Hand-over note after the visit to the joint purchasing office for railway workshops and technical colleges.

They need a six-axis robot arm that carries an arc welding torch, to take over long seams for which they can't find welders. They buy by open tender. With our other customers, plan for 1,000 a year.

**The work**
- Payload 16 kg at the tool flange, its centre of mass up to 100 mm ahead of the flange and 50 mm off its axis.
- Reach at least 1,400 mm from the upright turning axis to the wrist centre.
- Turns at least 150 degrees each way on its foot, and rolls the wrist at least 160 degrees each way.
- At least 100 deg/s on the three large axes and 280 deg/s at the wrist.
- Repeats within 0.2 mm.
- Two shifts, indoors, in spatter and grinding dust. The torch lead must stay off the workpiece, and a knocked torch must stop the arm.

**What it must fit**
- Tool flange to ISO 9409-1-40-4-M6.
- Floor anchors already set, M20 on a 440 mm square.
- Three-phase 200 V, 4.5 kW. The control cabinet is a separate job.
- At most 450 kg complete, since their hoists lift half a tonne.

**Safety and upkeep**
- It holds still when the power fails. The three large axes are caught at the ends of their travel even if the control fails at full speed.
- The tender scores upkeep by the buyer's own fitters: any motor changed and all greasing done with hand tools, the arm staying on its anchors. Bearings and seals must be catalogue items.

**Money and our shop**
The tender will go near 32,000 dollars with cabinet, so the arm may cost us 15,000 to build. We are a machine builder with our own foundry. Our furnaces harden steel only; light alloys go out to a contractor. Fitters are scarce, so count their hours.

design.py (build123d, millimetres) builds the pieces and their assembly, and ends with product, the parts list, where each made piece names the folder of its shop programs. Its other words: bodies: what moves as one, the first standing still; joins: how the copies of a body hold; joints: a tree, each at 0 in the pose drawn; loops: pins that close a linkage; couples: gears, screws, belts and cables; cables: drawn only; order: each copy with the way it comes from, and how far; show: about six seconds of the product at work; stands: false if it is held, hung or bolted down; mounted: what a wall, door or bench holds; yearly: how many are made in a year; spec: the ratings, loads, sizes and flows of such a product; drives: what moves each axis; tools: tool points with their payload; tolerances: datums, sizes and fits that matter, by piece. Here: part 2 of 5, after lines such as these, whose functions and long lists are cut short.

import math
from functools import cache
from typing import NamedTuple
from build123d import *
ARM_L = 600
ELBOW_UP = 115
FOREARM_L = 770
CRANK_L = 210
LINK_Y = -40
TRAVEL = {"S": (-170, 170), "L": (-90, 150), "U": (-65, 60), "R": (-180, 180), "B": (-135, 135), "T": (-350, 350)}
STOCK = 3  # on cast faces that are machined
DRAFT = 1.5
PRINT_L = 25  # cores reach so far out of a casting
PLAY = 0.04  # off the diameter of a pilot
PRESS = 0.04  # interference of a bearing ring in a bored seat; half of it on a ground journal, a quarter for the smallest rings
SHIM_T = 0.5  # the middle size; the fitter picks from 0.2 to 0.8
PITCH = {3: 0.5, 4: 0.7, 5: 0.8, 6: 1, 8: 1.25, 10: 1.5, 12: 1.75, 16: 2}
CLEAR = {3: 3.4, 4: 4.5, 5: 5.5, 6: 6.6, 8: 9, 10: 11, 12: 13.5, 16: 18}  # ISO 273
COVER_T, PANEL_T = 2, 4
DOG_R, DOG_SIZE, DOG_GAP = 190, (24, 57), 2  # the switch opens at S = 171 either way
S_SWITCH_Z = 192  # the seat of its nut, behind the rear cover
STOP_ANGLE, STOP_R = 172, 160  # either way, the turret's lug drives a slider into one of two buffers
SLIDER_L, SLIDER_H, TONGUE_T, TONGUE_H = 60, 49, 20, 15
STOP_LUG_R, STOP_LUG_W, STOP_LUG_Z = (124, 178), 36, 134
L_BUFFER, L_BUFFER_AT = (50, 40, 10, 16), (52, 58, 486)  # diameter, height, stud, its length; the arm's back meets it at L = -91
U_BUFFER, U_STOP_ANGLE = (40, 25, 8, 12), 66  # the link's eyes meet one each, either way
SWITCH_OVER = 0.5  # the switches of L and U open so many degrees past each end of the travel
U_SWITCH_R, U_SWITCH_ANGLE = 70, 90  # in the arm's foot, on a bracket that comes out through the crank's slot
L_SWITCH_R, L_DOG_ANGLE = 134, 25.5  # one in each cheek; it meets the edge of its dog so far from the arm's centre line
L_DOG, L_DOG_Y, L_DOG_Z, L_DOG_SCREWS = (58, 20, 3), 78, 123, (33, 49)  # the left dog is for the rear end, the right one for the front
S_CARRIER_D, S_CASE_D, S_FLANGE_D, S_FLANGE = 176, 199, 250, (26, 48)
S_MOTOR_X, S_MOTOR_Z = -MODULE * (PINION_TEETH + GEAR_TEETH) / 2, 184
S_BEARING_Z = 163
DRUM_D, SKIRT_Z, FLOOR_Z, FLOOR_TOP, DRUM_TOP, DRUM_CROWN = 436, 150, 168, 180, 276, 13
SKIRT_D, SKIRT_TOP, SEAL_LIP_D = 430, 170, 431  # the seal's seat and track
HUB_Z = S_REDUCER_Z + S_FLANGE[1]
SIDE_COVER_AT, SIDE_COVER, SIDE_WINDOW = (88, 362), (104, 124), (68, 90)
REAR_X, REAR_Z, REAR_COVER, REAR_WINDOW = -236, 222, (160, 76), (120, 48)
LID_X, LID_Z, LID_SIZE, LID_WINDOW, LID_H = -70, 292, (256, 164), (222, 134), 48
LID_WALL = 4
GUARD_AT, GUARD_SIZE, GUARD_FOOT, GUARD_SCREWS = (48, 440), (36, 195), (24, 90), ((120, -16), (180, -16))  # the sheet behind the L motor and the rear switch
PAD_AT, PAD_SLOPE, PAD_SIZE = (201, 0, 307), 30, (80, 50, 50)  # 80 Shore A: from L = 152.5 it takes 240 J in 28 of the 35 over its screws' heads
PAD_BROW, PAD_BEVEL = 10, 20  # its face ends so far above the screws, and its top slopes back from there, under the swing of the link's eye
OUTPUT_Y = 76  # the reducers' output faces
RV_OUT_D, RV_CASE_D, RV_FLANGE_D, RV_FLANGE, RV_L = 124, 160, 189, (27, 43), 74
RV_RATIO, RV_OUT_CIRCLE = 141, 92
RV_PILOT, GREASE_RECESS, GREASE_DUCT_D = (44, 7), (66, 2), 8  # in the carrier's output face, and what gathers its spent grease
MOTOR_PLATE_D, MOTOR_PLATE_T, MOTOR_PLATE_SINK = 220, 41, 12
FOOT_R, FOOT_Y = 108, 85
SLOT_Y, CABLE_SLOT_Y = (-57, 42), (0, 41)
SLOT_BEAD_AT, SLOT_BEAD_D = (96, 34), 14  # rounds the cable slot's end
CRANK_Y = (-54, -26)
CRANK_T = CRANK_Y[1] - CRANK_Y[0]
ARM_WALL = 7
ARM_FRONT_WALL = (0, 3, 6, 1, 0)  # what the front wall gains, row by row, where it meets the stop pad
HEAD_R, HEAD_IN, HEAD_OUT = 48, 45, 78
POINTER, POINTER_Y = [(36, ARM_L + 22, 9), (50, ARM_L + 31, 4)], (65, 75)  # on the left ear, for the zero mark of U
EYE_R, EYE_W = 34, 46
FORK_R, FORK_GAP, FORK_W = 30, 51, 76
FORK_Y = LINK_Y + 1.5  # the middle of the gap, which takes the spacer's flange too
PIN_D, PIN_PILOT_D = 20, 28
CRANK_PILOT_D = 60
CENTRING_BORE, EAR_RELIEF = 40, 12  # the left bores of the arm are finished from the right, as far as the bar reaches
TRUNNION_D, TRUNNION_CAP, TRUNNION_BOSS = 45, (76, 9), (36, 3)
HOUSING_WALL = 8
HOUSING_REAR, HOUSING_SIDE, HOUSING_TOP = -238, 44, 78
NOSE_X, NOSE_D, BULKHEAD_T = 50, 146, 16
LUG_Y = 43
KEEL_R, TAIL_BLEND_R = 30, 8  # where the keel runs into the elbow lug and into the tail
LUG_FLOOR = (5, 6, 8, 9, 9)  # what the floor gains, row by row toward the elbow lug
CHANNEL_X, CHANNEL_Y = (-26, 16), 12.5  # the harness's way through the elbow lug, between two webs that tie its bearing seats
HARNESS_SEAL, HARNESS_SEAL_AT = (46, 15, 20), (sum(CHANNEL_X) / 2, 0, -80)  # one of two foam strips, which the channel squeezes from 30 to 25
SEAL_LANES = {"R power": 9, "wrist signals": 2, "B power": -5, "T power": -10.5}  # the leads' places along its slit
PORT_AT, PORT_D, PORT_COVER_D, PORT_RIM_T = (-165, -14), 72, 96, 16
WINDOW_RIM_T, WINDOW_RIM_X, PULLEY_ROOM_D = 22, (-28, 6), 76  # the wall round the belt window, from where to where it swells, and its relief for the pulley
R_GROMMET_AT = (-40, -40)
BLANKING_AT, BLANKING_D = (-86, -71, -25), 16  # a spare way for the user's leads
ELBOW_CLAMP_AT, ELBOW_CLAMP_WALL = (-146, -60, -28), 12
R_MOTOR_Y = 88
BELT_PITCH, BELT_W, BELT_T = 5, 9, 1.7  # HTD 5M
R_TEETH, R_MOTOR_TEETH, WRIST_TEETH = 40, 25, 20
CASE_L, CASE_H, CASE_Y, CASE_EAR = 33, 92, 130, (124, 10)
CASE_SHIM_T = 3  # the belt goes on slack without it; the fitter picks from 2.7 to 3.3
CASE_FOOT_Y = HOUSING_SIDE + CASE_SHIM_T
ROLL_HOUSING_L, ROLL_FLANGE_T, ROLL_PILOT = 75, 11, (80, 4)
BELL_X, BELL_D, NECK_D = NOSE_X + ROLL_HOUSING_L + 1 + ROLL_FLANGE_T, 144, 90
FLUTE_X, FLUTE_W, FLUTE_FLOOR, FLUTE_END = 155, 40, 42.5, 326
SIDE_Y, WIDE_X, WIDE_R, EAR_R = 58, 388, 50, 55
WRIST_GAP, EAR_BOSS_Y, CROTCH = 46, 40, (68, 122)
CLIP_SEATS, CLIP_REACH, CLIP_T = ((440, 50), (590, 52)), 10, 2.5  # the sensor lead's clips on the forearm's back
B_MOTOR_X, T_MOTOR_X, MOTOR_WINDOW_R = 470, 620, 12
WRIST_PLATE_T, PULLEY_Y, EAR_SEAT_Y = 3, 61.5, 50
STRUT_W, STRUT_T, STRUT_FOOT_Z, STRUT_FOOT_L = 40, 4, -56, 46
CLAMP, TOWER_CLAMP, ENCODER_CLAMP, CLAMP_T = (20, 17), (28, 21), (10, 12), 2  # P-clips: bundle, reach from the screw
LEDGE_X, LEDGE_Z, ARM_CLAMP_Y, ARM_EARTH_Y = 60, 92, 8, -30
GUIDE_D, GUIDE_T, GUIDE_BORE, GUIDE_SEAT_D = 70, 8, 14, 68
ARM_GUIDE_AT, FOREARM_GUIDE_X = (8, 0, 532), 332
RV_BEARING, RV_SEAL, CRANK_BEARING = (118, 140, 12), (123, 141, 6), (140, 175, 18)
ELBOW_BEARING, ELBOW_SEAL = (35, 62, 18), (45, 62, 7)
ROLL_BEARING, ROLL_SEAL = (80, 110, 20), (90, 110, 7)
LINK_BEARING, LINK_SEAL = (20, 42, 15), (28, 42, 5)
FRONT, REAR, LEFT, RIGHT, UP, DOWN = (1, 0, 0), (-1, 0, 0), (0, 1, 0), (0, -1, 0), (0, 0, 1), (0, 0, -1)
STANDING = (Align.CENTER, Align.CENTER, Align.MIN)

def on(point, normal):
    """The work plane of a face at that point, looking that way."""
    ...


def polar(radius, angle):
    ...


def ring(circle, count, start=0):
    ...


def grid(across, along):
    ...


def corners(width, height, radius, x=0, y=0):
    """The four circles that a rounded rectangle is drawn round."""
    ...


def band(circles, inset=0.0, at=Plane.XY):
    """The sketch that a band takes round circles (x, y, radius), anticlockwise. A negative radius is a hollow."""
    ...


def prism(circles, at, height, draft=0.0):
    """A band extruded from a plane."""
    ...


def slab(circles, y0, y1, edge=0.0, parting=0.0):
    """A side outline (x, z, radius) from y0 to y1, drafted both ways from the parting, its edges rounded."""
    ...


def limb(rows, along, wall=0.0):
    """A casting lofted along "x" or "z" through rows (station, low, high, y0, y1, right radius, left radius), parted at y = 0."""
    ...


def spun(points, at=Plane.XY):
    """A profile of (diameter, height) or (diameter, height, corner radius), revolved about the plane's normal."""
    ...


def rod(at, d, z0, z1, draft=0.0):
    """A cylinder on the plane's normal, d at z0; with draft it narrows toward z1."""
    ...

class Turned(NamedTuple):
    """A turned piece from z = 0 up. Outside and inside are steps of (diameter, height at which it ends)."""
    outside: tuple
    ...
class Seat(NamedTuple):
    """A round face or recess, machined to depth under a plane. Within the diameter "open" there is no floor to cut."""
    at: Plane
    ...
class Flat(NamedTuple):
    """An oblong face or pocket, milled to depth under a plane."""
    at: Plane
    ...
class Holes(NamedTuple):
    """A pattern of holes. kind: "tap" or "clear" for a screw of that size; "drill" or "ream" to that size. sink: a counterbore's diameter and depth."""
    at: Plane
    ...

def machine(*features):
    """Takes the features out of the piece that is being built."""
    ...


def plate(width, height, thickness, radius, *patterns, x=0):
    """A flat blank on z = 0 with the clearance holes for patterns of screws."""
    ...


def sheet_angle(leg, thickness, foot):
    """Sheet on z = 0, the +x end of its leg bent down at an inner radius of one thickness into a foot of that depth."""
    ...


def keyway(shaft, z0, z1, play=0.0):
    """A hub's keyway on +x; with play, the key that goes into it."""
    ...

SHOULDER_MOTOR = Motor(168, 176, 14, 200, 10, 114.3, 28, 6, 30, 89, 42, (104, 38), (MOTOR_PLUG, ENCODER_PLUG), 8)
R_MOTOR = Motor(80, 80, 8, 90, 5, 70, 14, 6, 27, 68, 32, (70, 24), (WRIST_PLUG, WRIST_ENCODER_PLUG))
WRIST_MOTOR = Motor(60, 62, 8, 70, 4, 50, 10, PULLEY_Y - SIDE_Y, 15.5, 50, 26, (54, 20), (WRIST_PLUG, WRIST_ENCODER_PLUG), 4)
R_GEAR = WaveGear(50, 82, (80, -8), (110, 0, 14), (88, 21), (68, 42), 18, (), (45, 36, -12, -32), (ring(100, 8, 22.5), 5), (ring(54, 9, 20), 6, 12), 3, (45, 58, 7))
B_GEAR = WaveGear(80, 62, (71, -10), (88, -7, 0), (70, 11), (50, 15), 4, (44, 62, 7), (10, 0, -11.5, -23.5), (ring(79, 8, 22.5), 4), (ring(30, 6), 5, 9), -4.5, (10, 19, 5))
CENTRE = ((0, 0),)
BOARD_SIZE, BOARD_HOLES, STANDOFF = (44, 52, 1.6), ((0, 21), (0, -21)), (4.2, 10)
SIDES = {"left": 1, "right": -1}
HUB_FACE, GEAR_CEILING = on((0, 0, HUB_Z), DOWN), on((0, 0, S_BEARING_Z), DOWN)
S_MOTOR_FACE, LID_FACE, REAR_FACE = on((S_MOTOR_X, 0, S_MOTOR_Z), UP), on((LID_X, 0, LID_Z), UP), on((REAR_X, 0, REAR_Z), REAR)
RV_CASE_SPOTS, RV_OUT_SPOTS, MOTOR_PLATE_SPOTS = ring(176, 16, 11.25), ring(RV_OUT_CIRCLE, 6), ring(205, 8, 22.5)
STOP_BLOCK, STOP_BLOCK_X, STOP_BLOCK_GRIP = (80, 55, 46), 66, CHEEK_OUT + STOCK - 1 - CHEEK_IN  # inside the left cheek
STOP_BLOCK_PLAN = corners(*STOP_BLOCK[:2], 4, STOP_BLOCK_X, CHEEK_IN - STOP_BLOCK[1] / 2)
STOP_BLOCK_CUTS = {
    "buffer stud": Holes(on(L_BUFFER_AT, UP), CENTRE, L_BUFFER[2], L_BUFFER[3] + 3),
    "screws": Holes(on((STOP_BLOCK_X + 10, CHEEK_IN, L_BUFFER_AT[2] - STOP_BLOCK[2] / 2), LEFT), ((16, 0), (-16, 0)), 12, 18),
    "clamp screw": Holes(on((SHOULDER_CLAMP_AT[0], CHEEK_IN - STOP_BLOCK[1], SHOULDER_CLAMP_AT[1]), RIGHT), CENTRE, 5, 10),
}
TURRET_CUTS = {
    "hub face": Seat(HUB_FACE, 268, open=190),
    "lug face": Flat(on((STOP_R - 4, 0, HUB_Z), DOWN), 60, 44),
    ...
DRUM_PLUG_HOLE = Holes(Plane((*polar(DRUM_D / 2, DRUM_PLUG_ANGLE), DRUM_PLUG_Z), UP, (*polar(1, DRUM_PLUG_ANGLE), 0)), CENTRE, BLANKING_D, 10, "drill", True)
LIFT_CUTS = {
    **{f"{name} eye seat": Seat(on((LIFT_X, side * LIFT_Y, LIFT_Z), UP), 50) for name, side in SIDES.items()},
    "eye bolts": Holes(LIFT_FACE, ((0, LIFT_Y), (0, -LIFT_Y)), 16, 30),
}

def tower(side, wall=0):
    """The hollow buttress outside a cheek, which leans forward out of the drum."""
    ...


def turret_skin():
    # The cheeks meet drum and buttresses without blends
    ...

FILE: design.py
@cache
def turret_hub():
    """What hangs under the floor: the reducer's hub, the pinion's pocket and the stop lug."""
    (inner, outer), (along, across) = STOP_LUG_R, polar(1, 180 - STOP_ANGLE)
    nose = [(x, side * (x * across - TONGUE_T / 2 - 3) / along, 3) for x, side in ((inner + 3, -1), (outer - 4, -1), (outer - 4, 1), (inner + 3, 1))]  # each flank meets the tongue flat
    with BuildPart() as hub:
        add(rod(HUB_FACE, 262, STOCK, HUB_Z - FLOOR_Z - 2))
        add(rod(on((S_MOTOR_X, 0, 0), UP), 74, STOP_LUG_Z - 1, FLOOR_Z + 2))
        add(prism(corners(outer - inner, STOP_LUG_W, 4, (inner + outer) / 2), Plane.XY.offset(STOP_LUG_Z), FLOOR_Z + 2 - STOP_LUG_Z))
        add(prism(nose, Plane.XY.offset(HUB_Z - STOCK), STOP_LUG_Z - HUB_Z + STOCK + 1))
    return hub.part


@cache
def turret_gear_room():
    with BuildPart() as room:
        add(spun([(0, HUB_Z - PRINT_L), (S_CASE_D - 2 * STOCK, HUB_Z - PRINT_L), (S_CASE_D - 2 * STOCK, HUB_Z + 22), (184, HUB_Z + 23), (184, S_BEARING_Z + 0.5, 3),
                  (118, S_BEARING_Z + 0.5), (108, S_BEARING_Z - STOCK), (50, S_BEARING_Z - STOCK), (50, FLOOR_TOP + 20), (0, FLOOR_TOP + 20)]))
    return room.part


@cache
def turret_room():
    with BuildPart() as room:
        add(spun([(0, FLOOR_TOP), (DRUM_D - 18, FLOOR_TOP, 6), (DRUM_D - 18, DRUM_TOP - 10, 6), (0, DRUM_TOP + 2)]))
        add(prism(corners(230, 134, 16, -62), Plane.XY.offset(FLOOR_TOP - 1), S_MOTOR_Z + STOCK + 1 - FLOOR_TOP, 20), mode=Mode.SUBTRACT)
        add(prism(corners(*LID_WINDOW, 20), LID_FACE.offset(-35), 35 + PRINT_L))
        add(prism(corners(*REAR_WINDOW, 10), REAR_FACE.offset(-50), 50 + PRINT_L))
        add(rod(on((-DOG_R, 0, 0), UP), 30, FLOOR_TOP - 1, S_SWITCH_Z + 2, 5), mode=Mode.SUBTRACT)  # boss for the S switch
        for name, side in SIDES.items():
            add(tower(side, 9))
            add(rod(TURRET_CUTS[f"{name} clamp screw"].at, 32, -24, 0, 10), mode=Mode.SUBTRACT)  # pad for the clamp
            add(prism(corners(*SIDE_WINDOW, 12), TURRET_CUTS[f"{name} cover face"].at.offset(-16), 16 + PRINT_L, DRAFT))
    return room.part


@cache
def turret_outside():
    """The turret as cast, before its cores."""
    with BuildPart() as solid:
        add(turret_skin())
        add(spun([(0, SKIRT_Z - 1), (SKIRT_D - 16, SKIRT_Z - 1), (SKIRT_D - 16, FLOOR_Z, 5), (0, FLOOR_Z)]), mode=Mode.SUBTRACT)
        add(turret_hub())
    return solid.part


def cheek_cores():
    return [TURRET_CUTS[f"{name} {seat}"].core(through) for name in SIDES for seat, through in (("flange recess", False), ("reducer seat", True))]


def make_turret():
    with BuildPart() as piece:
        add(turret_outside())
        for core in (turret_room(), turret_gear_room(), *cheek_cores()):
            add(core, mode=Mode.SUBTRACT)
        machine(*TURRET_CUTS.values(), *LIFT_CUTS.values(), DRUM_PLUG_HOLE)
    return piece.part


def make_stop_block():
    """In the turret's coordinates."""
    with BuildPart() as piece:
        extrude(band(STOP_BLOCK_PLAN, at=Plane.XY.offset(L_BUFFER_AT[2])), STOP_BLOCK[2], dir=DOWN)
        machine(*STOP_BLOCK_CUTS.values())
    return piece.part


LID_CUTS = {
    "rim": Flat(on((0, 0, 0), DOWN), LID_SIZE[0] + 10, LID_SIZE[1] + 10, open=(180, 100)),
    "screws": TURRET_CUTS["lid screws"].mate(8, on((0, 0, 8), UP), (10, 2)),
}


def turret_cover_dome(wall=0):
    with BuildPart() as dome:
        add(prism(corners(LID_SIZE[0] - 28 - 2 * wall, LID_SIZE[1] - 8 - 2 * wall, 40 - wall), Plane.XY.offset(-STOCK), LID_H + STOCK - wall, 5))
        fillet(dome.edges().group_by(Axis.Z)[-1], 28 - wall)
    return dome.part


@cache
def turret_cover_skin():
    with BuildPart() as skin:
        add(prism(corners(*LID_SIZE, 35), Plane.XY.offset(-STOCK), 7.5 + STOCK, 3))
        add(turret_cover_dome())
        fillet(skin.edges(Select.NEW), 2)
    return skin.part


def make_turret_cover():
    with BuildPart() as piece:
        add(turret_cover_skin())
        add(turret_cover_dome(LID_WALL), mode=Mode.SUBTRACT)
        machine(*LID_CUTS.values())
    return piece.part


def make_side_cover():
    return plate(*SIDE_COVER, COVER_T, 8, TURRET_CUTS["left cover screws"])


def make_rear_cover():
    return plate(*REAR_COVER, COVER_T, 6, TURRET_CUTS["rear screws"])


GUARD_HOLES = Holes(on((GUARD_SIZE[0] + 2 * COVER_T, 0, 0), FRONT), GUARD_SCREWS, 5, COVER_T, "clear", True)


def switch_guard_leg():
    (width, height), foot = GUARD_SIZE, GUARD_SIZE[1] - GUARD_FOOT[1]
    with BuildSketch() as leg:
        Polygon((0, 0), (width - 8, 0), (width - 8, foot), (width, foot), (width, height), (0, height), align=None)
        fillet(leg.vertices().group_by(Axis.X)[0], 10)
    return leg.sketch


def make_switch_guard():
    with BuildPart() as piece:
        add(sheet_angle(switch_guard_leg(), COVER_T, GUARD_FOOT[0]))
        machine(GUARD_HOLES)
    return piece.part


PAD_GRIP, PAD_BUSH = 8, Turned(((9, 7), (12.5, 8.5)), ((CLEAR[6], 8.5),), 0.3)  # the screws clamp the bushes, which squeeze the rubber by 1


def make_stop_pad():
    bevel = on((0, PAD_BROW, PAD_SIZE[2]), (0, *polar(1, PAD_BEVEL)))
    with BuildPart() as piece:
        with BuildSketch():
            RectangleRounded(*PAD_SIZE[:2], 7)
        extrude(amount=PAD_SIZE[2], taper=2)
        split(bisect_by=bevel, keep=Keep.BOTTOM)
        fillet(piece.edges().group_by(Axis.Z)[-1] + piece.faces().filter_by(bevel).edges(), 3)
        with Locations(*[(x, y, PAD_SIZE[2]) for x, y in TURRET_CUTS["pad screws"].spots]):
            CounterBoreHole(PAD_BUSH.outside[0][0] / 2 - 0.15, 6.5, PAD_SIZE[2] - PAD_GRIP)
    return piece.part


MOTOR_PLATE = Turned(((MOTOR_PLATE_D, MOTOR_PLATE_T),), ((RV_FLANGE_D + 2, 9), (RV_CASE_D, 34), (SHOULDER_MOTOR.spigot, MOTOR_PLATE_T)), 1)
MOTOR_PLATE_CUTS = {
    "plate screws": TURRET_CUTS["left plate screws"].mate(MOTOR_PLATE_T, sink=(11, MOTOR_PLATE_SINK)),
    "motor screws": Holes(on((0, 0, MOTOR_PLATE_T), UP), SHOULDER_MOTOR.spots, SHOULDER_MOTOR.screw, 19),
}
MOTOR_PLATE_TOP = on((0, MOTOR_PLATE_D / 2, 31), LEFT)  # grease goes in here, through the reducer, and out by a plug in the arm or the crank
MOTOR_PLATE_GREASE = {"grease port": Holes(MOTOR_PLATE_TOP, CENTRE, 6, 11, sink=(11, 1)), "grease duct": Holes(MOTOR_PLATE_TOP, CENTRE, 4, 36, "drill")}


def make_motor_plate():
    with BuildPart() as piece:
        add(MOTOR_PLATE.solid())
        machine(*MOTOR_PLATE_CUTS.values(), *MOTOR_PLATE_GREASE.values())
    return piece.part


# ================================================================ lower arm: the origin is on the L axis, z runs to the elbow
ARM_ROWS = [(z, rear, front, -half, half, 14, 14) for z, rear, front, half in (
    (20, -94, 100, 82), (105, -66, 88, 77), (190, -44, 80, 71), (275, -37, 76, 68), (360, -33, 71, 66), (445, -32, 64, 65), (530, -37, 54, 65))]
ARM_ROOM_ROWS = [*[(z, rear, front - more, *rest) for (z, rear, front, *rest), more in zip(ARM_ROWS[1:-1], ARM_FRONT_WALL)], (520, -36, 55, -65, 65, 14, 14)]
ARM_RIGHT, ARM_LEFT = on((0, -FOOT_Y, 0), RIGHT), on((0, FOOT_Y, 0), LEFT)
TRUNNION_SPOTS = ring(61, 6)
EYE_AT_STOP = polar(CRANK_L, U_STOP_ANGLE)
BUFFER_SEATS = [on((EYE_R + U_BUFFER[1] - EYE_AT_STOP[0], LINK_Y, z), REAR) for z in (EYE_AT_STOP[1], ARM_L - EYE_AT_STOP[1])]
U_SWITCH_AT, LEDGE = polar(U_SWITCH_R, U_SWITCH_ANGLE), on((LEDGE_X, 0, LEDGE_Z), REAR)  # inside the foot
L_DOG_SEATS = {name: Plane((polar(L_SWITCH_R, 90 + side * L_DOG_ANGLE)[0], side * L_DOG_Y, L_DOG_Z), (side, 0, 0), (0, side, 0)) for name, side in SIDES.items()}  # each from its dog's edge
L_DOG_SPOTS = tuple((x, 0) for x in L_DOG_SCREWS)
ARM_FLOOR, ARM_DRAIN = on((0, OUTPUT_Y, 0), LEFT), (-20, OUTPUT_Y - 12, -20)


def drain_cuts(at, length, sink):
    """The duct for a shoulder reducer's spent grease, with the seat of its plug."""
    return {"drain port": Holes(at, CENTRE, 10, sink + 10, sink=(14, sink), fine=1), "drain duct": Holes(at, CENTRE, GREASE_DUCT_D, length, "drill")}


def ear_cuts(name, side, relief=0):
    ear = on((0, side * HEAD_OUT, ARM_L), (0, side, 0))
    return {
        f"{name} ear": Seat(ear, TRUNNION_CAP[0] + 4, open=36),
        f"{name} ear bore": Seat(ear.offset(-relief), TRUNNION_D, HEAD_OUT - HEAD_IN + 1 - relief, 36, 0 if relief else 0.5, 1),
        f"{name} ear screws": Holes(ear, TRUNNION_SPOTS, 6, 16),
        f"{name} dog seat": Flat(on((-side * 21, side * L_DOG_Y, L_DOG_Z + 2), (0, side, 0)), 66, L_DOG[1] + 6, radius=6),
        f"{name} dog screws": Holes(L_DOG_SEATS[name], L_DOG_SPOTS, 5, 10, through=True),
    }


ARM_CUTS = {
    "left face": Seat(ARM_LEFT, 2 * FOOT_R + 6, open=110),
    "carrier recess": Seat(ARM_LEFT, RV_OUT_D + 2, FOOT_Y - OUTPUT_Y),
    "grease recess": Seat(ARM_FLOOR, *GREASE_RECESS, over=1),
    "plug bore": Seat(ARM_FLOOR.offset(-GREASE_RECESS[1]), CENTRING_BORE, 23, 0, 0.5, 1),
    "drain hole": Holes(on((ARM_DRAIN[0], OUTPUT_Y, ARM_DRAIN[2]), LEFT), CENTRE, GREASE_DUCT_D - 1, OUTPUT_Y - ARM_DRAIN[1], "drill"),
    **drain_cuts(on((2 - FOOT_R, *ARM_DRAIN[1:]), REAR), FOOT_R + 2 + ARM_DRAIN[0], 4),
    "carrier screws": Holes(ARM_FLOOR, RV_OUT_SPOTS, 12, 24, through=True),
    "right face": Seat(ARM_RIGHT, 2 * FOOT_R + 6, open=160),
    "bearing seat": Seat(ARM_RIGHT, CRANK_BEARING[1] - PRESS, 24, 160, 0.8),
    "left ear relief": Seat(on((0, HEAD_OUT, ARM_L), LEFT), TRUNNION_D + 1, EAR_RELIEF, 36),
    **ear_cuts("left", 1, EAR_RELIEF), **ear_cuts("right", -1),
    **{f"buffer seat {k}": Seat(seat, U_BUFFER[0] + 8, over=over) for k, seat, over in zip((1, 2), BUFFER_SEATS, (23, 8))},
    **{f"buffer stud {k}": Holes(seat, CENTRE, U_BUFFER[2], U_BUFFER[3], through=True) for k, seat in enumerate(BUFFER_SEATS, 1)},
}
ARM_CLAMP_SCREW, ARM_EARTH_SCREW = (Holes(LEDGE, ((y, 0),), 5, 10) for y in (ARM_CLAMP_Y - CLAMP[1], ARM_EARTH_Y))
SWITCH_BRACKET_SCREWS = Holes(LEDGE, ((35, 8), (35, -6)), 5, 10)


@cache
def lower_arm_skin():
    with BuildPart() as skin:
        add(limb(ARM_ROWS, "z"))
        add(spun([(0, -FOOT_Y - STOCK), (2 * FOOT_R - 4, -FOOT_Y - STOCK, 5), (2 * FOOT_R, 0), (2 * FOOT_R - 4, FOOT_Y + STOCK, 5), (0, FOOT_Y + STOCK)], Plane((0, 0, 0), DOWN, LEFT)))
        add(slab([(0, ARM_L, HEAD_R + 1), (-30, 520, 12), (49, 520, 12)], -HEAD_OUT - 2, HEAD_OUT + 2, 6))
        fillet(skin.edges(Select.NEW), 3)
        add(slab(POINTER, *POINTER_Y, 2))
        for name in SIDES:
            add(prism(corners(48, L_DOG[1], 4), ARM_CUTS[f"{name} dog seat"].at.offset(-6), 8, 5))
    return skin.part


@cache
def lower_arm_room():
    """The hollow of the arm, the slots for crank and harness in its foot, and the fork of its head."""
    slot = [(-125, -125, 10), (70, -125, 10), (62, -20, 10), (0, 80, 10), (-66, 158, 8), (-125, 156, 10)]
    with BuildPart() as room:
        add(limb(ARM_ROOM_ROWS, "z", ARM_WALL))
        add(slab(slot, *SLOT_Y))
        add(slab(corners(120, 160, 10, 72, SLOT_BEAD_AT[1] - 80), *CABLE_SLOT_Y))
        add(spun([(0, SLOT_Y[0]), (2 * FOOT_R - 22, SLOT_Y[0]), (2 * FOOT_R - 24, OUTPUT_Y - 24, 8), (0, OUTPUT_Y - 24)], Plane((0, 0, 0), DOWN, LEFT)))
        add(prism(corners(96, 92, 4, LEDGE_X - 48), Plane.XY.offset(55), 70))
        add(rod(on(ARM_GUIDE_AT, UP), GUIDE_SEAT_D, -30, 30))
        add(slab(corners(160, 130, 8, 0, ARM_L + 13), -HEAD_IN, HEAD_IN, 3))
        add(ARM_CUTS["bearing seat"].core())
        add(rod(ARM_RIGHT, CRANK_BEARING[1] - 11, -SLOT_Y[0] - FOOT_Y - 2, 0))
        for name in SIDES:
            add(ARM_CUTS[f"{name} ear bore"].core(True, PRINT_L + EAR_RELIEF * (name == "left")))
        add(rod(on((SLOT_BEAD_AT[0], 0, SLOT_BEAD_AT[1]), LEFT), SLOT_BEAD_D, CABLE_SLOT_Y[0] - 1, CABLE_SLOT_Y[1] + 1), mode=Mode.SUBTRACT)
        for seat in BUFFER_SEATS:
            add(rod(seat, U_BUFFER[0] + 20, -U_BUFFER[3], 24), mode=Mode.SUBTRACT)
    return room.part


def make_lower_arm():
    with BuildPart() as piece:
        add(lower_arm_skin())
        add(lower_arm_room(), mode=Mode.SUBTRACT)
        machine(*ARM_CUTS.values(), ARM_CLAMP_SCREW, ARM_EARTH_SCREW, SWITCH_BRACKET_SCREWS)
    return piece.part


# Its bore is cut in one set-up with the crank bearing's seat, so that it centres the L reducer in line with the U reducer
CENTRING_PLUG = Turned(((CENTRING_BORE + PRESS, 20), (RV_PILOT[0] - PLAY / 2, 28)))

def make_centring_plug():
    return CENTRING_PLUG.solid()


def make_switch_dog():
    """Its slots set the angle at which the switch opens."""
    with BuildPart() as piece:
        with BuildSketch():
            RectangleRounded(*L_DOG[:2], 2, align=(Align.MIN, Align.CENTER))
            with Locations(*L_DOG_SPOTS):
                SlotCenterToCenter(5, CLEAR[5], mode=Mode.SUBTRACT)
        extrude(amount=L_DOG[2])
    return piece.part


# The U switch's bracket: x runs from the switch to the ledge, y up the arm, and the foot is bent toward -z
SWITCH_BRACKET_T, SWITCH_BRACKET_Y, SWITCH_FOOT = 2, 25, (17, 28)
SWITCH_BEND_X, SWITCH_FOOT_Y = LEDGE_X - U_SWITCH_AT[0] - 2 * SWITCH_BRACKET_T, LEDGE_Z - 1 - U_SWITCH_AT[1]
SWITCH_FOOT_HOLES = Holes(on((LEDGE_X - U_SWITCH_AT[0], 0, 0), FRONT), tuple((LEDGE_Z - down - U_SWITCH_AT[1], SWITCH_BRACKET_Y - y) for y, down in SWITCH_BRACKET_SCREWS.spots),
                          5, SWITCH_BRACKET_T, "clear", True)


def switch_bracket_leg():
    low, high = SWITCH_FOOT_Y - SWITCH_FOOT[1] / 2, SWITCH_FOOT_Y + SWITCH_FOOT[1] / 2
    with BuildSketch() as leg:
        Polygon((-15, -12), (15, -12), (SWITCH_BEND_X - 12, low), (SWITCH_BEND_X, low), (SWITCH_BEND_X, high), (SWITCH_BEND_X - 12, high), (-15, 12), align=None)
        fillet(leg.vertices().group_by(Axis.X)[0], 6)
        SlotCenterToCenter(5, 12.2, mode=Mode.SUBTRACT)
    return leg.sketch


def make_switch_bracket():
    with BuildPart() as piece:
        add(sheet_angle(switch_bracket_leg(), SWITCH_BRACKET_T, SWITCH_FOOT[0]))
        machine(SWITCH_FOOT_HOLES)
    return piece.part


# ================================================================ crank and link
def fork_cuts(x, z):
    """The two ears that hold a link pin."""
    head, nut = on((x, LINK_Y - FORK_W / 2, z), RIGHT), on((x, LINK_Y + FORK_W / 2, z), LEFT)
    return {
        "head face": Seat(head, 42),
        "pin bore": Holes(head, CENTRE, PIN_D, FORK_W + STOCK, "ream", True),
        "pilot bore": Seat(head, PIN_PILOT_D, 20, 0, 0.5, 1),
        "nut face": Seat(nut, 42),
    }


CRANK_FACE, VANE_FACE = on((0, CRANK_Y[0], 0), RIGHT), on((0, CRANK_Y[1] + 3, 0), LEFT)
VANE_HUB_D, VANE_W, VANE_T = 60, 20, 3
FORK_BACK_X = -156  # of the corners of the fork's back, which carries both ears across to the crank's plate
# The carrier's six M12 clamp hub and crank together: with the two M10, 2,240 N m by friction, and as much again on the two dowels
CRANK_CUTS = {
    "hub face": Seat(CRANK_FACE, 144),
    "hub pilot": Seat(CRANK_FACE, CRANK_PILOT_D, 7, 0, 0.5, 1),
    "carrier screws": Holes(CRANK_FACE, RV_OUT_SPOTS, 12, CRANK_T, through=True),
    "hub screws": Holes(CRANK_FACE, ring(RV_OUT_CIRCLE, 2, 30), 10, CRANK_T, through=True),
    "dowels": Holes(CRANK_FACE, ring(RV_OUT_CIRCLE, 2, 150), 12, CRANK_T, "ream", True),  # drilled and reamed with the hub screwed on; the two stay a pair
    "drain hole": Holes(CRANK_FACE.offset(-7), CENTRE, GREASE_DUCT_D - 1, 7, "drill"),
    **drain_cuts(on((0, LINK_Y, -63), DOWN), 67, 5),
    "vane face": Seat(VANE_FACE, VANE_HUB_D + 6),
    "vane screws": Holes(VANE_FACE, ((20, 0), (-14, 0)), 5, 9),
    **fork_cuts(-CRANK_L, 0),
    "fork": Flat(on((-CRANK_L - FORK_R, FORK_Y, -11), REAR), FORK_GAP, 112, FORK_R + EYE_R + 4, over=2),
}


@cache
def crank_casting():
    """Bent away from the lower arm, so that the two can fold to 25 degrees."""
    with BuildPart() as casting:
        add(slab([(0, 0, 60), (-128, 92, -90), (-170, -22, 24), (-100, -20, 38)], *CRANK_Y, 3, LINK_Y))
        add(rod(CRANK_FACE, 126, LINK_Y - CRANK_Y[1], STOCK, 3))
        add(slab([(-CRANK_L, 0, FORK_R + 1), (FORK_BACK_X - 2, -42, 10), (FORK_BACK_X, -14, 10)], LINK_Y - FORK_W / 2 - 2, LINK_Y + FORK_W / 2 + 2, 4, LINK_Y))
        fillet(casting.edges(Select.NEW), 5)
        add(rod(VANE_FACE, VANE_HUB_D, -4, 2, 3))
    return casting.part


def make_crank():
    with BuildPart() as piece:
        add(crank_casting())
        machine(*CRANK_CUTS.values())
    return piece.part


def make_switch_vane():
    """Turns with the crank; at each end of U the edge of one blade passes before the switch."""
    half = math.degrees(math.asin(VANE_W / 2 / U_SWITCH_R))
    with BuildPart() as piece:
        with BuildSketch():
            Circle(VANE_HUB_D / 2)
            with Locations(*[Rot(0, 0, end + side * (SWITCH_OVER + half) - U_SWITCH_ANGLE) for end, side in zip(TRAVEL["U"], (-1, 1))]):
                RectangleRounded(U_SWITCH_R + 9, VANE_W, 2, align=(Align.MIN, Align.CENTER))
        extrude(amount=VANE_T)
        machine(CRANK_CUTS["vane screws"].mate(VANE_T))
    return piece.part


HUB_PILOT_L, HUB_T, HUB_GRIP = 6, OUTPUT_Y + CRANK_Y[0], 11
CRANK_HUB = Turned(((CRANK_PILOT_D - 2 * PLAY, HUB_PILOT_L), (126, 13), (CRANK_BEARING[0] - 0.02, 31.5), (148, 37)), ((0, 28), (RV_OUT_D, 37)), 0.8)  # floats in its bearing
HUB_FLOOR = on((0, 0, HUB_PILOT_L + HUB_T), UP)
CRANK_HUB_CUTS = {
    "crank screws": CRANK_CUTS["hub screws"].mate(HUB_T, HUB_FLOOR, (18, HUB_T - HUB_GRIP)),
    "carrier screws": CRANK_CUTS["carrier screws"].mate(HUB_T, HUB_FLOOR),
    "dowels": Holes(HUB_FLOOR, CRANK_CUTS["dowels"].spots, 12, HUB_T, "ream", True),
    "grease recess": Seat(HUB_FLOOR, *GREASE_RECESS, over=1),
    "drain hole": Holes(HUB_FLOOR.offset(-GREASE_RECESS[1]), CENTRE, GREASE_DUCT_D, HUB_PILOT_L + HUB_T - GREASE_RECESS[1], "drill", True),
}


def make_crank_hub():
    with BuildPart() as piece:
        add(CRANK_HUB.solid())
        machine(*CRANK_HUB_CUTS.values())
    return piece.part


LINK_ROWS = [(z, -bow - half, -bow + half, -19, 19, 9, 9) for z, bow, half in (
    (8, 5, 24), (70, 34, 24), (140, 48, 23), (225, 49, 22), (320, 44, 22), (415, 38, 22), (510, 29, 22), (592, 6, 22))]
EYE_DEPTH = LINK_BEARING[2] + LINK_SEAL[2] + 1
LINK_BACK, LINK_PORTS = on((-EYE_R, 0, 0), REAR), ((0, -12), (0, 12 - ARM_L))  # grease goes in between the bearings, and out under the seals' lips
LINK_CUTS = {
    **{f"{name} face {k + 1}": Seat(on((0, side * EYE_W / 2, z), (0, side, 0)), 2 * EYE_R + 6, open=30) for name, side in SIDES.items() for k, z in enumerate((0, ARM_L))},
    **{f"{name} seat {k + 1}": Seat(on((0, side * EYE_W / 2, z), (0, side, 0)), LINK_BEARING[1] - PRESS, EYE_DEPTH, 28, 0.5, 1) for name, side in SIDES.items() for k, z in enumerate((0, ARM_L))},
    **{f"{name} relief {k + 1}": Seat(on((0, side * (EYE_W / 2 - EYE_DEPTH), z), (0, side, 0)), 36, 1, over=1) for name, side in SIDES.items() for k, z in enumerate((0, ARM_L))},
    **{f"ring pilot {k + 1}": Seat(on((0, 1, z), LEFT), PIN_PILOT_D + 0.6, 3, over=1) for k, z in enumerate((0, ARM_L))},
}
LINK_GREASE = {"grease ports": Holes(LINK_BACK, LINK_PORTS, 6, 10.5, sink=(11, 3.5)), "grease ducts": Holes(LINK_BACK, LINK_PORTS, 3, 26, "drill")}


@cache
def link_skin():
    half = EYE_W / 2 + STOCK
    eye = [(0, -half), (2 * EYE_R - 1.5, -half, 2), (2 * EYE_R, 0), (2 * EYE_R - 1.5, half, 2), (0, half)]
    with BuildPart() as skin:
        add(limb(LINK_ROWS, "z"))
        add([spun(eye, Plane((0, 0, z), seam, LEFT)) for z, seam in ((0, DOWN), (ARM_L, UP))])
        fillet(skin.edges(Select.NEW), 2)
        add(slab([(-26, 420, 4), (-16, 422, 4), (-12, 466, 4), (-22, 468, 4)], -12, 12, 2))  # the pad on its front
    return skin.part


def make_link():
    with BuildPart() as piece:
        add(link_skin())
        machine(*LINK_CUTS.values())
        machine(*LINK_GREASE.values())
    return piece.part


PIN_HEAD_T, PIN_FLATS = 6, 30
LINK_PIN = Turned(((36, PIN_HEAD_T), (PIN_PILOT_D - 0.02, 28), (PIN_D - 0.01, 82), (13, 86), (16, 108)), lead=1)
PIN_THREAD = {"male": True, "d": 16, "pitch": PITCH[16], "from": [0, 0, LINK_PIN.outside[-2][1]], "to": [0, 0, LINK_PIN.length]}
PIN_CUTS = {f"flat {k + 1}": Flat(on((side * (PIN_FLATS / 2 + 8), 0, 0), DOWN), 16, 44, PIN_HEAD_T + 0.5, 6, 1) for k, side in enumerate((1, -1))}
LINK_SPACER = Turned(((PIN_PILOT_D - 0.02, 7), (38, 10)), ((PIN_D + 0.1, 10),))
PIN_WASHER = (17, 34, 3)  # at 50 kN it bears on the ear with 89 MPa, and the spacer's flange with 69
PRELOAD_RING = Turned(((PIN_PILOT_D, EYE_W - 2 * EYE_DEPTH),), ((PIN_D + 0.1, EYE_W - 2 * EYE_DEPTH),), 0.3)  # matched to its pair of bearings on the bench; the eye's lip centres it for the pin
TRUNNION_HEAD = TRUNNION_BOSS[1] + TRUNNION_CAP[1]
ELBOW_TRUNNION = Turned((TRUNNION_BOSS, (TRUNNION_CAP[0], TRUNNION_HEAD), (TRUNNION_D - 0.02, 55.5), (ELBOW_BEARING[0] - 0.015, 72.5)), lead=1)  # g6: it slides out of its cone for shimming
TRUNNION_CUTS = {
    "screws": ARM_CUTS["left ear screws"].mate(TRUNNION_CAP[1], on((0, 0, TRUNNION_BOSS[1]), DOWN), (11, 4)),
    "grease port": Holes(on((0, 0, 0), DOWN), CENTRE, 6, 9),
    "grease duct": Holes(on((0, 0, 0), DOWN), CENTRE, 5, 43, "drill"),
    "inner duct": Holes(on((0, 0, ELBOW_TRUNNION.length), UP), CENTRE, 12, 32, "drill"),
}


def make_link_pin():
    with BuildPart() as piece:
        add(LINK_PIN.solid())
        machine(*PIN_CUTS.values())
    return piece.part


def make_link_spacer():
    return LINK_SPACER.solid()


def make_preload_ring():
    return PRELOAD_RING.solid()


def make_trunnion_shim():  # sets the preload of the elbow's bearings
    with BuildPart() as piece:
        Cylinder(TRUNNION_CAP[0] / 2, SHIM_T, align=STANDING)
        Hole(TRUNNION_D / 2 + 0.25)
        machine(ARM_CUTS["left ear screws"].mate(SHIM_T))
    return piece.part


def make_elbow_trunnion():
    with BuildPart() as piece:
        add(ELBOW_TRUNNION.solid())
        machine(*TRUNNION_CUTS.values())
    return piece.part


# ================================================================ elbow housing: the origin is on the R axis, over the elbow
HOUSING_ROWS = [(-240, -62, -2, -48, 36, 18, 11), (-224, -72, 19, -62, 41, 26, 11), (-196, -76, 42, -69, 42, 31, 11), (-156, -76, 59, -72, 42, 35, 11),
                (-110, -72, 69, -72, 42, 39, 11), (-60, -68, 74, -71, 42, 44, 11), (-10, -68, 73, -70, 42, 52, 11), (40, -69, 70, -70, 42, 62, 11)]
HOUSING_ROOM_ROWS = [(-228, -66, 14, -58, 40, 24, 11), *[(x, low + more, *rest) for (x, low, *rest), more in zip(HOUSING_ROWS[2:-1], LUG_FLOOR)], (NOSE_X - BULKHEAD_T, -59, 70, -70, 42, 61, 11)]
NOSE_FACE = on((NOSE_X, 0, 0), FRONT)
PORT_FACE = on((PORT_AT[0], HOUSING_SIDE, PORT_AT[1]), LEFT)
CASE_FACE = on((CASE_L / 2, HOUSING_SIDE, 0), LEFT)
BOOM_PAD, STRUT_PAD = on((7, 0, HOUSING_TOP), UP), on((HOUSING_REAR, 0, STRUT_FOOT_Z + 16), REAR)
LUG_DEPTH = ELBOW_BEARING[2] + ELBOW_SEAL[2] + 1


def lug_cuts(name, side):
    lug = on((0, side * LUG_Y, -ELBOW_UP), (0, side, 0))
    return {
        f"{name} lug": Seat(lug, 84, over=3),
        f"{name} bearing seat": Seat(lug, ELBOW_BEARING[1] - PRESS, LUG_DEPTH, 0, 0.5, 1),
        f"{name} relief": Seat(lug.offset(-LUG_DEPTH), 54, 1, over=1),
    }


HOUSING_CUTS = {
    "nose": Seat(NOSE_FACE, NOSE_D + 6, open=70),
    "reducer pilot": Seat(NOSE_FACE, R_GEAR.rear[0], BULKHEAD_T + 1, 60, 0.5, 1),
    "reducer screws": Holes(NOSE_FACE, *R_GEAR.fixing, 12.5),
    "roll housing screws": Holes(NOSE_FACE, tuple(spot for k, spot in enumerate(ring(130, 16)) if k % 4), 5, 12.5),
    **lug_cuts("left", 1), **lug_cuts("right", -1),
    **fork_cuts(-CRANK_L, -ELBOW_UP),
    "fork": Flat(on((-CRANK_L + 5, FORK_Y, -ELBOW_UP - FORK_R), DOWN), 136, FORK_GAP, FORK_R + EYE_R + 4, over=3),
    "case face": Flat(CASE_FACE, CASE_L + 1, 146, radius=8),
    "belt window": Flat(on((21, HOUSING_SIDE, 0), LEFT), 18, 70, WINDOW_RIM_T + 2, 8, 1),  # leaves a land of 2 for the case's front wall
    "case screws": Holes(CASE_FACE, grid(18, 108), 5, 14),
    "port face": Seat(PORT_FACE, PORT_COVER_D + 8, open=PORT_D - 4),
    "port screws": Holes(PORT_FACE, ring(84, 4, 45), 4, 8),
    "grommet hole": Holes(on((R_GROMMET_AT[0], HOUSING_SIDE - 2, R_GROMMET_AT[1]), LEFT), CENTRE, 16, 10, "drill", True, (24, 1)),
    "spare hole": Holes(on(BLANKING_AT, RIGHT), CENTRE, BLANKING_D, 11, "drill", True, (24, 1.5)),
    "clamp screw": Holes(on(ELBOW_CLAMP_AT, RIGHT).offset(ELBOW_CLAMP_WALL), CENTRE, 5, ELBOW_CLAMP_WALL, through=True, sink=(12, 2)),
    "boom pad": Flat(BOOM_PAD, 70, 76),
    "boom screws": Holes(BOOM_PAD, grid(30, 36), 8, 17, through=True),
    "strut pad": Flat(on((HOUSING_REAR, -5, -32), REAR), 104, 76),
    "strut screws": Holes(STRUT_PAD, ((10, 0), (-10, 0)), 6, 10, through=True),
}


def lug_and_tail():
    """The elbow lug and the link's tail, with the keel that carries the link's pull between them."""
    keel = [(0, -ELBOW_UP, HEAD_R), (37, -52, 10), (-150, -62, 10), (-122, -72, 12), (-HEAD_R - KEEL_R - 1, -ELBOW_UP, -KEEL_R)]
    tail = [(-CRANK_L, -ELBOW_UP, FORK_R + 1), (-96, -66, 10), (-140, -46, 10), (-224, -46, 10)]
    with BuildPart() as solid:
        add(slab(keel, 1 - LUG_Y, 0, 4))
        add(slab(tail, LINK_Y - FORK_W / 2 - 2, 0, 4))
        fillet(solid.edges(Select.NEW), TAIL_BLEND_R)
        add(slab(keel, 0, LUG_Y - 2, 4))
    return solid.part


@cache
def elbow_housing_skin():
    with BuildPart() as skin:
        add(limb(HOUSING_ROWS, "x"))
        add(spun([(0, -BULKHEAD_T - 3), (NOSE_D, 1 - BULKHEAD_T, 2), (NOSE_D, STOCK), (0, STOCK)], NOSE_FACE))
        add(lug_and_tail())
        add(spun([(0, -LUG_Y - 2), (78, -LUG_Y - 2), (82, 0), (78, LUG_Y + 2), (0, LUG_Y + 2)], on((0, 0, -ELBOW_UP), LEFT)))
        add(slab(corners(58, 28, 5, BOOM_PAD.origin.X, HOUSING_TOP - 11), -31, 31, 3))
        add(rod(PORT_FACE, PORT_COVER_D + 2, -12, 2, 3))
        add(prism(corners(CASE_L - 1, 128, 6), CASE_FACE.offset(-10), 12, 3))
    return skin.part


def belt_window_rim():
    """Leads the forearm's moment past the window's ends, from the bulkhead into the side wall."""
    (foot, crest), root, inside = WINDOW_RIM_X, NOSE_X - BULKHEAD_T, HOUSING_SIDE - WINDOW_RIM_T
    with BuildPart() as rim:
        with BuildSketch() as plan:
            Polygon((foot, HOUSING_SIDE - HOUSING_WALL), (crest, inside), (root, inside), (root, 0), (NOSE_X, HOUSING_SIDE), align=None)
            for x, radius in ((crest, 30), (root, 3)):
                fillet(plan.vertices().sort_by_distance((x, inside, 0))[0], radius)
        extrude(amount=HOUSING_TOP, both=True)
        add(rod(Plane.YZ, PULLEY_ROOM_D, foot, NOSE_X), mode=Mode.SUBTRACT)
    return rim.part


@cache
def elbow_housing_room():
    rear, front = CHANNEL_X
    channel = [(-62, -180, 8), (62, -180, 8), (62, -118, 8), (front + 16, -94, -16), (front + 8, -59, -8), (front + 10, -44, 4),
               (rear - 14, -44, 4), (rear - 8, -59, -8), (rear - 14, -116, -14), (-62, -138, 8)]
    with BuildPart() as room:
        add(limb(HOUSING_ROOM_ROWS, "x", HOUSING_WALL))
        add(belt_window_rim(), mode=Mode.SUBTRACT)
        add(rod(PORT_FACE, PORT_COVER_D, -PORT_RIM_T, 0, -60), mode=Mode.SUBTRACT)  # the port's rim
        add(rod(NOSE_FACE, 62, -BULKHEAD_T - 4, PRINT_L))
        add(rod(PORT_FACE, PORT_D + 1, -PORT_RIM_T - 1, PRINT_L, DRAFT))
        add(slab(channel, -CHANNEL_Y, CHANNEL_Y))
        add(rod(on(ELBOW_CLAMP_AT, RIGHT), 22, 0, ELBOW_CLAMP_WALL), mode=Mode.SUBTRACT)  # pad for its clamp
    return room.part


def make_elbow_housing():
    with BuildPart() as piece:
        add(elbow_housing_skin())
        add(elbow_housing_room(), mode=Mode.SUBTRACT)
        machine(*HOUSING_CUTS.values())
    return piece.part


def make_harness_seal():  # one strip, with the dents of the leads; the two grip these, and keep dust and spatter from the R drive
    first, last = max(SEAL_LANES.values()), min(SEAL_LANES.values())
    with BuildPart() as piece:
        with BuildSketch():
            Rectangle(*HARNESS_SEAL[:2], align=(Align.CENTER, Align.MIN))
            with Locations(((first + last) / 2, 0)):
                SlotCenterToCenter(first - last, 5, mode=Mode.SUBTRACT)
            with Locations((SEAL_LANES["wrist signals"], 0)):
                Circle(4, mode=Mode.SUBTRACT)
        extrude(amount=HARNESS_SEAL[2])
    return piece.part


PORT_STANDOFFS = Holes(on((0, 0, COVER_T), UP), BOARD_HOLES, STANDOFF[0], COVER_T, "drill", True)


def make_housing_cover():
    with BuildPart() as piece:
        Cylinder(PORT_COVER_D / 2, COVER_T, align=STANDING)
        machine(HOUSING_CUTS["port screws"].mate(COVER_T), PORT_STANDOFFS)
    return piece.part


R_MOTOR_FACE, CASE_END = on((0, R_MOTOR_Y, 0), REAR), on((20, CASE_Y, 0), LEFT)
CASE_CUTS = {
    "belt pocket": Flat(on((CASE_END.origin.X, CASE_FOOT_Y, 0), RIGHT), 20, 74, 69, 8.5, 1),
    "window": Flat(CASE_END, 21, 48, 15, over=1),  # to lay the belt on its pulley and to check it
    "lid screws": Holes(CASE_END, ((0, 30), (0, -30)), 4, 8),
    "screws": HOUSING_CUTS["case screws"].mate(CASE_EAR[1], on(CASE_FACE.offset(CASE_SHIM_T).origin, RIGHT)),
    "motor pilot": Seat(R_MOTOR_FACE, R_MOTOR.spigot, 11, 0, 0.5, 1),
    "motor screws": Holes(R_MOTOR_FACE, R_MOTOR.spots, R_MOTOR.screw, 10),
}


def belt_case_outline():
    with BuildSketch(Plane.YZ) as outline:
        with Locations((CASE_FOOT_Y, 0)):
            Rectangle(CASE_Y - CASE_FOOT_Y, CASE_H, align=(Align.MIN, Align.CENTER))
            Rectangle(CASE_EAR[1], CASE_EAR[0], align=(Align.MIN, Align.CENTER))
        fillet(outline.vertices().group_by(Axis.X)[-1], 10)
    return outline.sketch


def make_belt_case():
    """In the elbow housing's coordinates."""
    with BuildPart() as piece:
        extrude(belt_case_outline(), CASE_L)
        machine(*CASE_CUTS.values())
    return piece.part


def make_belt_case_lid():
    return plate(CASE_L, CASE_H - 20, COVER_T, 3, CASE_CUTS["lid screws"], x=CASE_L / 2 - CASE_END.origin.X)


def make_belt_case_shim():  # two of them tension the R belt; they slide in from above and below past the slackened screws
    pocket, (x, y) = CASE_CUTS["belt pocket"], HOUSING_CUTS["case screws"].spots[0]
    front = pocket.at.origin.X + (pocket.width - CASE_L) / 2
    with BuildPart() as piece:
        with BuildSketch():
            Rectangle(CASE_L, CASE_EAR[0] / 2, align=(Align.CENTER, Align.MIN))
            with Locations((front, 0)):
                Rectangle(front + x, pocket.height, align=(Align.MAX, Align.CENTER), mode=Mode.SUBTRACT)
            with GridLocations(2 * x, 0, 2, 1):
                SlotCenterToCenter(2 * y, CLEAR[5], rotation=90, mode=Mode.SUBTRACT)
        extrude(amount=CASE_SHIM_T)
    return piece.part


# The forearm runs in two taper roller bearings, back to back with their load centres 43 apart: 1,400 N m of tilt are 33 kN of their static 128 kN
ROLL_LIP, ROLL_GRIP = (102, 3), 29
ROLL_BEARINGS_Z = (R_GEAR.front[1], R_GEAR.front[1] + ROLL_BEARING[2] + ROLL_LIP[1])
ROLL_SHOULDER_Z, ROLL_SEAL_Z = ROLL_BEARINGS_Z[1] + ROLL_BEARING[2], ROLL_HOUSING_L - 1 - ROLL_SEAL[2]
ROLL_HOUSING = Turned(((BELL_D, ROLL_HOUSING_L),), ((ROLL_BEARING[1], ROLL_BEARINGS_Z[1] - ROLL_LIP[1]), (ROLL_LIP[0], ROLL_BEARINGS_Z[1]), (ROLL_BEARING[1], ROLL_HOUSING_L)))
ROLL_HOUSING_HOLES = Holes(on((0, 0, ROLL_HOUSING_L), UP), HOUSING_CUTS["roll housing screws"].spots, 5.8, ROLL_HOUSING_L, "drill", True, (9.5, ROLL_HOUSING_L - ROLL_GRIP))
ROLL_GREASE = [Holes(on((side * BELL_D / 2, 0, z), (side, 0, 0)), CENTRE, 6, 11, sink=(11, 1))
               for side, z in ((1, (R_GEAR.flange[2] + ROLL_BEARINGS_Z[0]) / 2), (-1, (ROLL_SHOULDER_Z + ROLL_SEAL_Z) / 2))]  # in at the gear set, out behind the seal
ROLL_DUCTS = [Holes(port.at, CENTRE, 3, (BELL_D - ROLL_BEARING[1]) / 2, "drill", True) for port in ROLL_GREASE]
ROLL_TUBE_D, ROLL_TUBE_FLANGE = 33, (56, 3)  # it turns with the forearm, and keeps the leads off the gear set's fast shaft
ROLL_TUBE = Turned((ROLL_TUBE_FLANGE, (ROLL_TUBE_D - 0.1, 131)), ((25, 131),), 1)
ROLL_SHAFT_Z = ROLL_BEARINGS_Z[0] + 1
ROLL_SHAFT = Turned(*[tuple((d, z - ROLL_SHAFT_Z) for d, z in steps) for steps in (
    ((ROLL_BEARING[0] + PRESS / 2, ROLL_SHOULDER_Z), (ROLL_SEAL[0], ROLL_HOUSING_L + 1), (BELL_D, BELL_X - NOSE_X), (ROLL_PILOT[0] - PLAY, BELL_X - NOSE_X + ROLL_PILOT[1])),
    ((R_GEAR.output[0], R_GEAR.output[1] + SHIM_T), (ROLL_TUBE_D, BELL_X - NOSE_X + ROLL_PILOT[1])))])
ROLL_END, ROLL_WEB = on((0, 0, ROLL_SHAFT.length), UP), ROLL_SHAFT.length - ROLL_SHAFT.inside[0][1]
FLUTE_SPOTS, FOREARM_DOWEL = tuple(polar(63, 90 * k + side * 8) for k in range(4) for side in (-1, 1)), ring(100, 1, 90)  # a straight driver passes the forearm's sides
FOREARM_WASHER = (6.4, 14, 2)  # 84 MPa on the casting at the preload of 10 kN, which is twice what the peak tilt asks
ROLL_SHAFT_CUTS = {
    "hub screws": Holes(ROLL_END, *R_GEAR.driving[:2], ROLL_WEB, "clear", True, (11, ROLL_WEB + SHIM_T - ROLL_GRIP)),
    "tube screws": Holes(ROLL_END, ring(45, 3), 4, 8),
    "forearm screws": Holes(ROLL_END.offset(-ROLL_PILOT[1]), FLUTE_SPOTS, 6, ROLL_FLANGE_T, through=True),
    "dowel": Holes(ROLL_END.offset(-ROLL_PILOT[1]), FOREARM_DOWEL, 6, ROLL_FLANGE_T, "ream", True),
    "access holes": Holes(ROLL_END.offset(-ROLL_PILOT[1]), ROLL_HOUSING_HOLES.spots, ROLL_HOUSING_HOLES.sink[0], ROLL_FLANGE_T, "drill", True),  # for the housing's screws, under the forearm's face
}
ROLL_TUBE_HOLES = ROLL_SHAFT_CUTS["tube screws"].mate(ROLL_TUBE_FLANGE[1], on((0, 0, 0), DOWN))


def make_roll_housing():
    with BuildPart() as piece:
        add(ROLL_HOUSING.solid())
        machine(ROLL_HOUSING_HOLES, *ROLL_GREASE, *ROLL_DUCTS)
    return piece.part


def make_roll_shaft():
    with BuildPart() as piece:
        add(ROLL_SHAFT.solid())
        machine(*ROLL_SHAFT_CUTS.values())
    return piece.part


def make_roll_shim():  # sets the preload of the forearm's bearings
    with BuildPart() as piece:
        Cylinder(R_GEAR.output[0] / 2 - 0.5, SHIM_T, align=STANDING)
        Hole(ROLL_TUBE_D / 2 + 1)
        machine(ROLL_SHAFT_CUTS["hub screws"].mate(SHIM_T))
    return piece.part


def make_roll_guard_tube():
    with BuildPart() as piece:
        add(ROLL_TUBE.solid())
        machine(ROLL_TUBE_HOLES)
    return piece.part


def make_harness_guide():  # grips the leads in the arm's head and in the forearm's neck
    with BuildPart() as piece:
        with BuildSketch():
            Circle(GUIDE_D / 2)
            Circle(GUIDE_BORE / 2, mode=Mode.SUBTRACT)
            Rectangle(GUIDE_D, 1, align=(Align.MAX, Align.CENTER), mode=Mode.SUBTRACT)
        extrude(amount=GUIDE_T)
    return piece.part


# ================================================================ pulleys, HTD 5M
GROOVE_R, GROOVE_DEPTH, GROOVE_MOUTH, TIP_R, TOOTHED_W = 1.6, 2.2, 4.3, 0.5, 10


def pulley_d(teeth):
    """Over the teeth: the pitch diameter less twice the belt's pitch line offset."""
    return round(teeth * BELT_PITCH / math.pi - 1.14, 2)


def groove(teeth, angle=0):
    """The three circles of one groove: a rounded tip, the root, a rounded tip. The flanks open between them."""
    outside = pulley_d(teeth) / 2
    half = math.degrees(math.asin(GROOVE_MOUTH / 2 / (outside - TIP_R)))
    return [(*polar(outside - TIP_R, angle - half), TIP_R), (*polar(outside - GROOVE_DEPTH + GROOVE_R, angle), -GROOVE_R), (*polar(outside - TIP_R, angle + half), TIP_R)]


R_PULLEY = Turned(((60, 9), (66, 10.5), (pulley_d(R_TEETH), 20.5)), ((R_GEAR.shaft[0], 20.5),), 0.6)
R_MOTOR_PULLEY = Turned(((30, 10), (44, 11.5), (pulley_d(R_MOTOR_TEETH), 21.5)), ((R_MOTOR.shaft, 21.5),), 0.6)
WRIST_PULLEY = Turned(((16, 1), (35, 2.5), (pulley_d(WRIST_TEETH), 12.5)), ((WRIST_MOTOR.shaft, 12.5),), 0.3)
R_PULLEY_SCREW = Holes(on((30, 0, 4.5), FRONT), CENTRE, 4, 6, through=True)
R_MOTOR_PULLEY_SCREW = Holes(on((15, 0, 5), FRONT), CENTRE, 4, 6, through=True)
WASHER_T = 1.5


def pulley(blank, teeth):
    d, end = blank.outside[-1]
    with BuildPart() as wheel:
        add(Turned(blank.outside[:-1], lead=blank.lead).solid())
        outline = band([circle for k in range(teeth) for circle in groove(teeth, 360 * k / teeth)], at=Plane.XY.offset(end - TOOTHED_W))
        extrude(outline, TOOTHED_W, dir=UP)
        add(spun([(d - 2 * blank.lead, end), (d + 2, end - blank.lead - 1), (d + 2, end)]), mode=Mode.SUBTRACT)  # lead-in for the belt
        add(blank.bore(), mode=Mode.SUBTRACT)
    return wheel.part


def make_roll_pulley():
    with BuildPart() as piece:
        add(pulley(R_PULLEY, R_TEETH))
        add(keyway(R_GEAR.shaft[0], 0, R_PULLEY.length), mode=Mode.SUBTRACT)
        machine(R_PULLEY_SCREW)
    return piece.part


def make_roll_motor_pulley():
    with BuildPart() as piece:
        add(pulley(R_MOTOR_PULLEY, R_MOTOR_TEETH))
        add(keyway(R_MOTOR.shaft, 0, R_MOTOR_PULLEY.length), mode=Mode.SUBTRACT)
        machine(R_MOTOR_PULLEY_SCREW)
    return piece.part


def make_wrist_pulley():
    with BuildPart() as piece:
        add(pulley(WRIST_PULLEY, WRIST_TEETH))
        add(keyway(WRIST_MOTOR.shaft, 0, WRIST_PULLEY.length), mode=Mode.SUBTRACT)
    return piece.part


def make_pulley_washer():
    """Holds a wrist pulley on its shaft, and is its outer flange."""
    with BuildPart() as piece:
        Cylinder(WRIST_PULLEY.outside[1][0] / 2, WASHER_T, align=STANDING)
        Hole(CLEAR[4] / 2)
    return piece.part


# ================================================================ forearm: in the elbow housing's coordinates
BELL_FACE = on((BELL_X, 0, 0), REAR)
COVER_SPOTS = tuple((405 + 85 * k, side * (39 + k)) for k in range(5) for side in (1, -1))
PLATE_SPOTS = ((-58, 25), (-58, -25), (44, 25), (44, -25))
B_SEAT, TRUNNION_SEAT = on((FOREARM_L, EAR_SEAT_Y, 0), LEFT), on((FOREARM_L, -EAR_SEAT_Y, 0), RIGHT)
WRIST_TRUNNION_D, WRIST_TRUNNION_CAP = 50, (76, 6)

FOREARM_CUTS = {
    "bell face": Seat(BELL_FACE, BELL_D + 6, open=GUIDE_D - 6),
    "pilot": Seat(BELL_FACE, ROLL_PILOT[0], ROLL_PILOT[1] + 1, GUIDE_D - 10, 0.8, 1),
    "bell screws": ROLL_SHAFT_CUTS["forearm screws"].mate(FLUTE_X - BELL_X, BELL_FACE),
    "dowel": Holes(BELL_FACE, tuple((u, -v) for u, v in FOREARM_DOWEL), 6, 9, "ream"),
    **{f"{name} flute": Flat(on(Vector((FLUTE_X + FLUTE_END) / 2, 0, 0) + Vector(way) * FLUTE_FLOOR, way), FLUTE_END - FLUTE_X, FLUTE_W, 0, 4, 30)
       for name, way in (("left", LEFT), ("right", RIGHT), ("top", UP), ("bottom", DOWN))},
    **{f"{name} side": Flat(on((582, side * SIDE_Y, 0), (0, side, 0)), 500, 120) for name, side in SIDES.items()},
    **{f"{name} cover screws": Holes(on((0, side * SIDE_Y, 0), (0, side, 0)), COVER_SPOTS, 4, SIDE_Y - WRIST_GAP, through=True) for name, side in SIDES.items()},
    "left plate screws": Holes(on((B_MOTOR_X, SIDE_Y, 0), LEFT), PLATE_SPOTS, 4, 8, through=True),
    "right plate screws": Holes(on((T_MOTOR_X, -SIDE_Y, 0), RIGHT), PLATE_SPOTS, 4, 8, through=True),
    **{f"clip seat {k}": Flat(on((x, CLIP_REACH / 2, z), UP), 14, 28, radius=4) for k, (x, z) in enumerate(CLIP_SEATS, 1)},
    **{f"clip screw {k}": Holes(on((x, 0, z), UP), CENTRE, 4, 5.5, through=True) for k, (x, z) in enumerate(CLIP_SEATS, 1)},
    "left recess": Seat(B_SEAT.offset(SIDE_Y - EAR_SEAT_Y), B_GEAR.flange[0] + 1, SIDE_Y - EAR_SEAT_Y, 60, over=1),
    "left bore": Seat(B_SEAT, B_GEAR.front[0], 11, 60, 0.5, 1),
    "left ear screws": Holes(B_SEAT, *B_GEAR.fixing, 10, through=True),
    "right recess": Seat(TRUNNION_SEAT.offset(SIDE_Y - EAR_SEAT_Y), WRIST_TRUNNION_CAP[0] + 1, SIDE_Y - EAR_SEAT_Y, 40, over=1),
    "right bore": Seat(TRUNNION_SEAT, WRIST_TRUNNION_D, 11, 40, 0.5, 1),
    "right ear screws": Holes(TRUNNION_SEAT, ring(63, 4, 45), 4, 10, through=True),
}
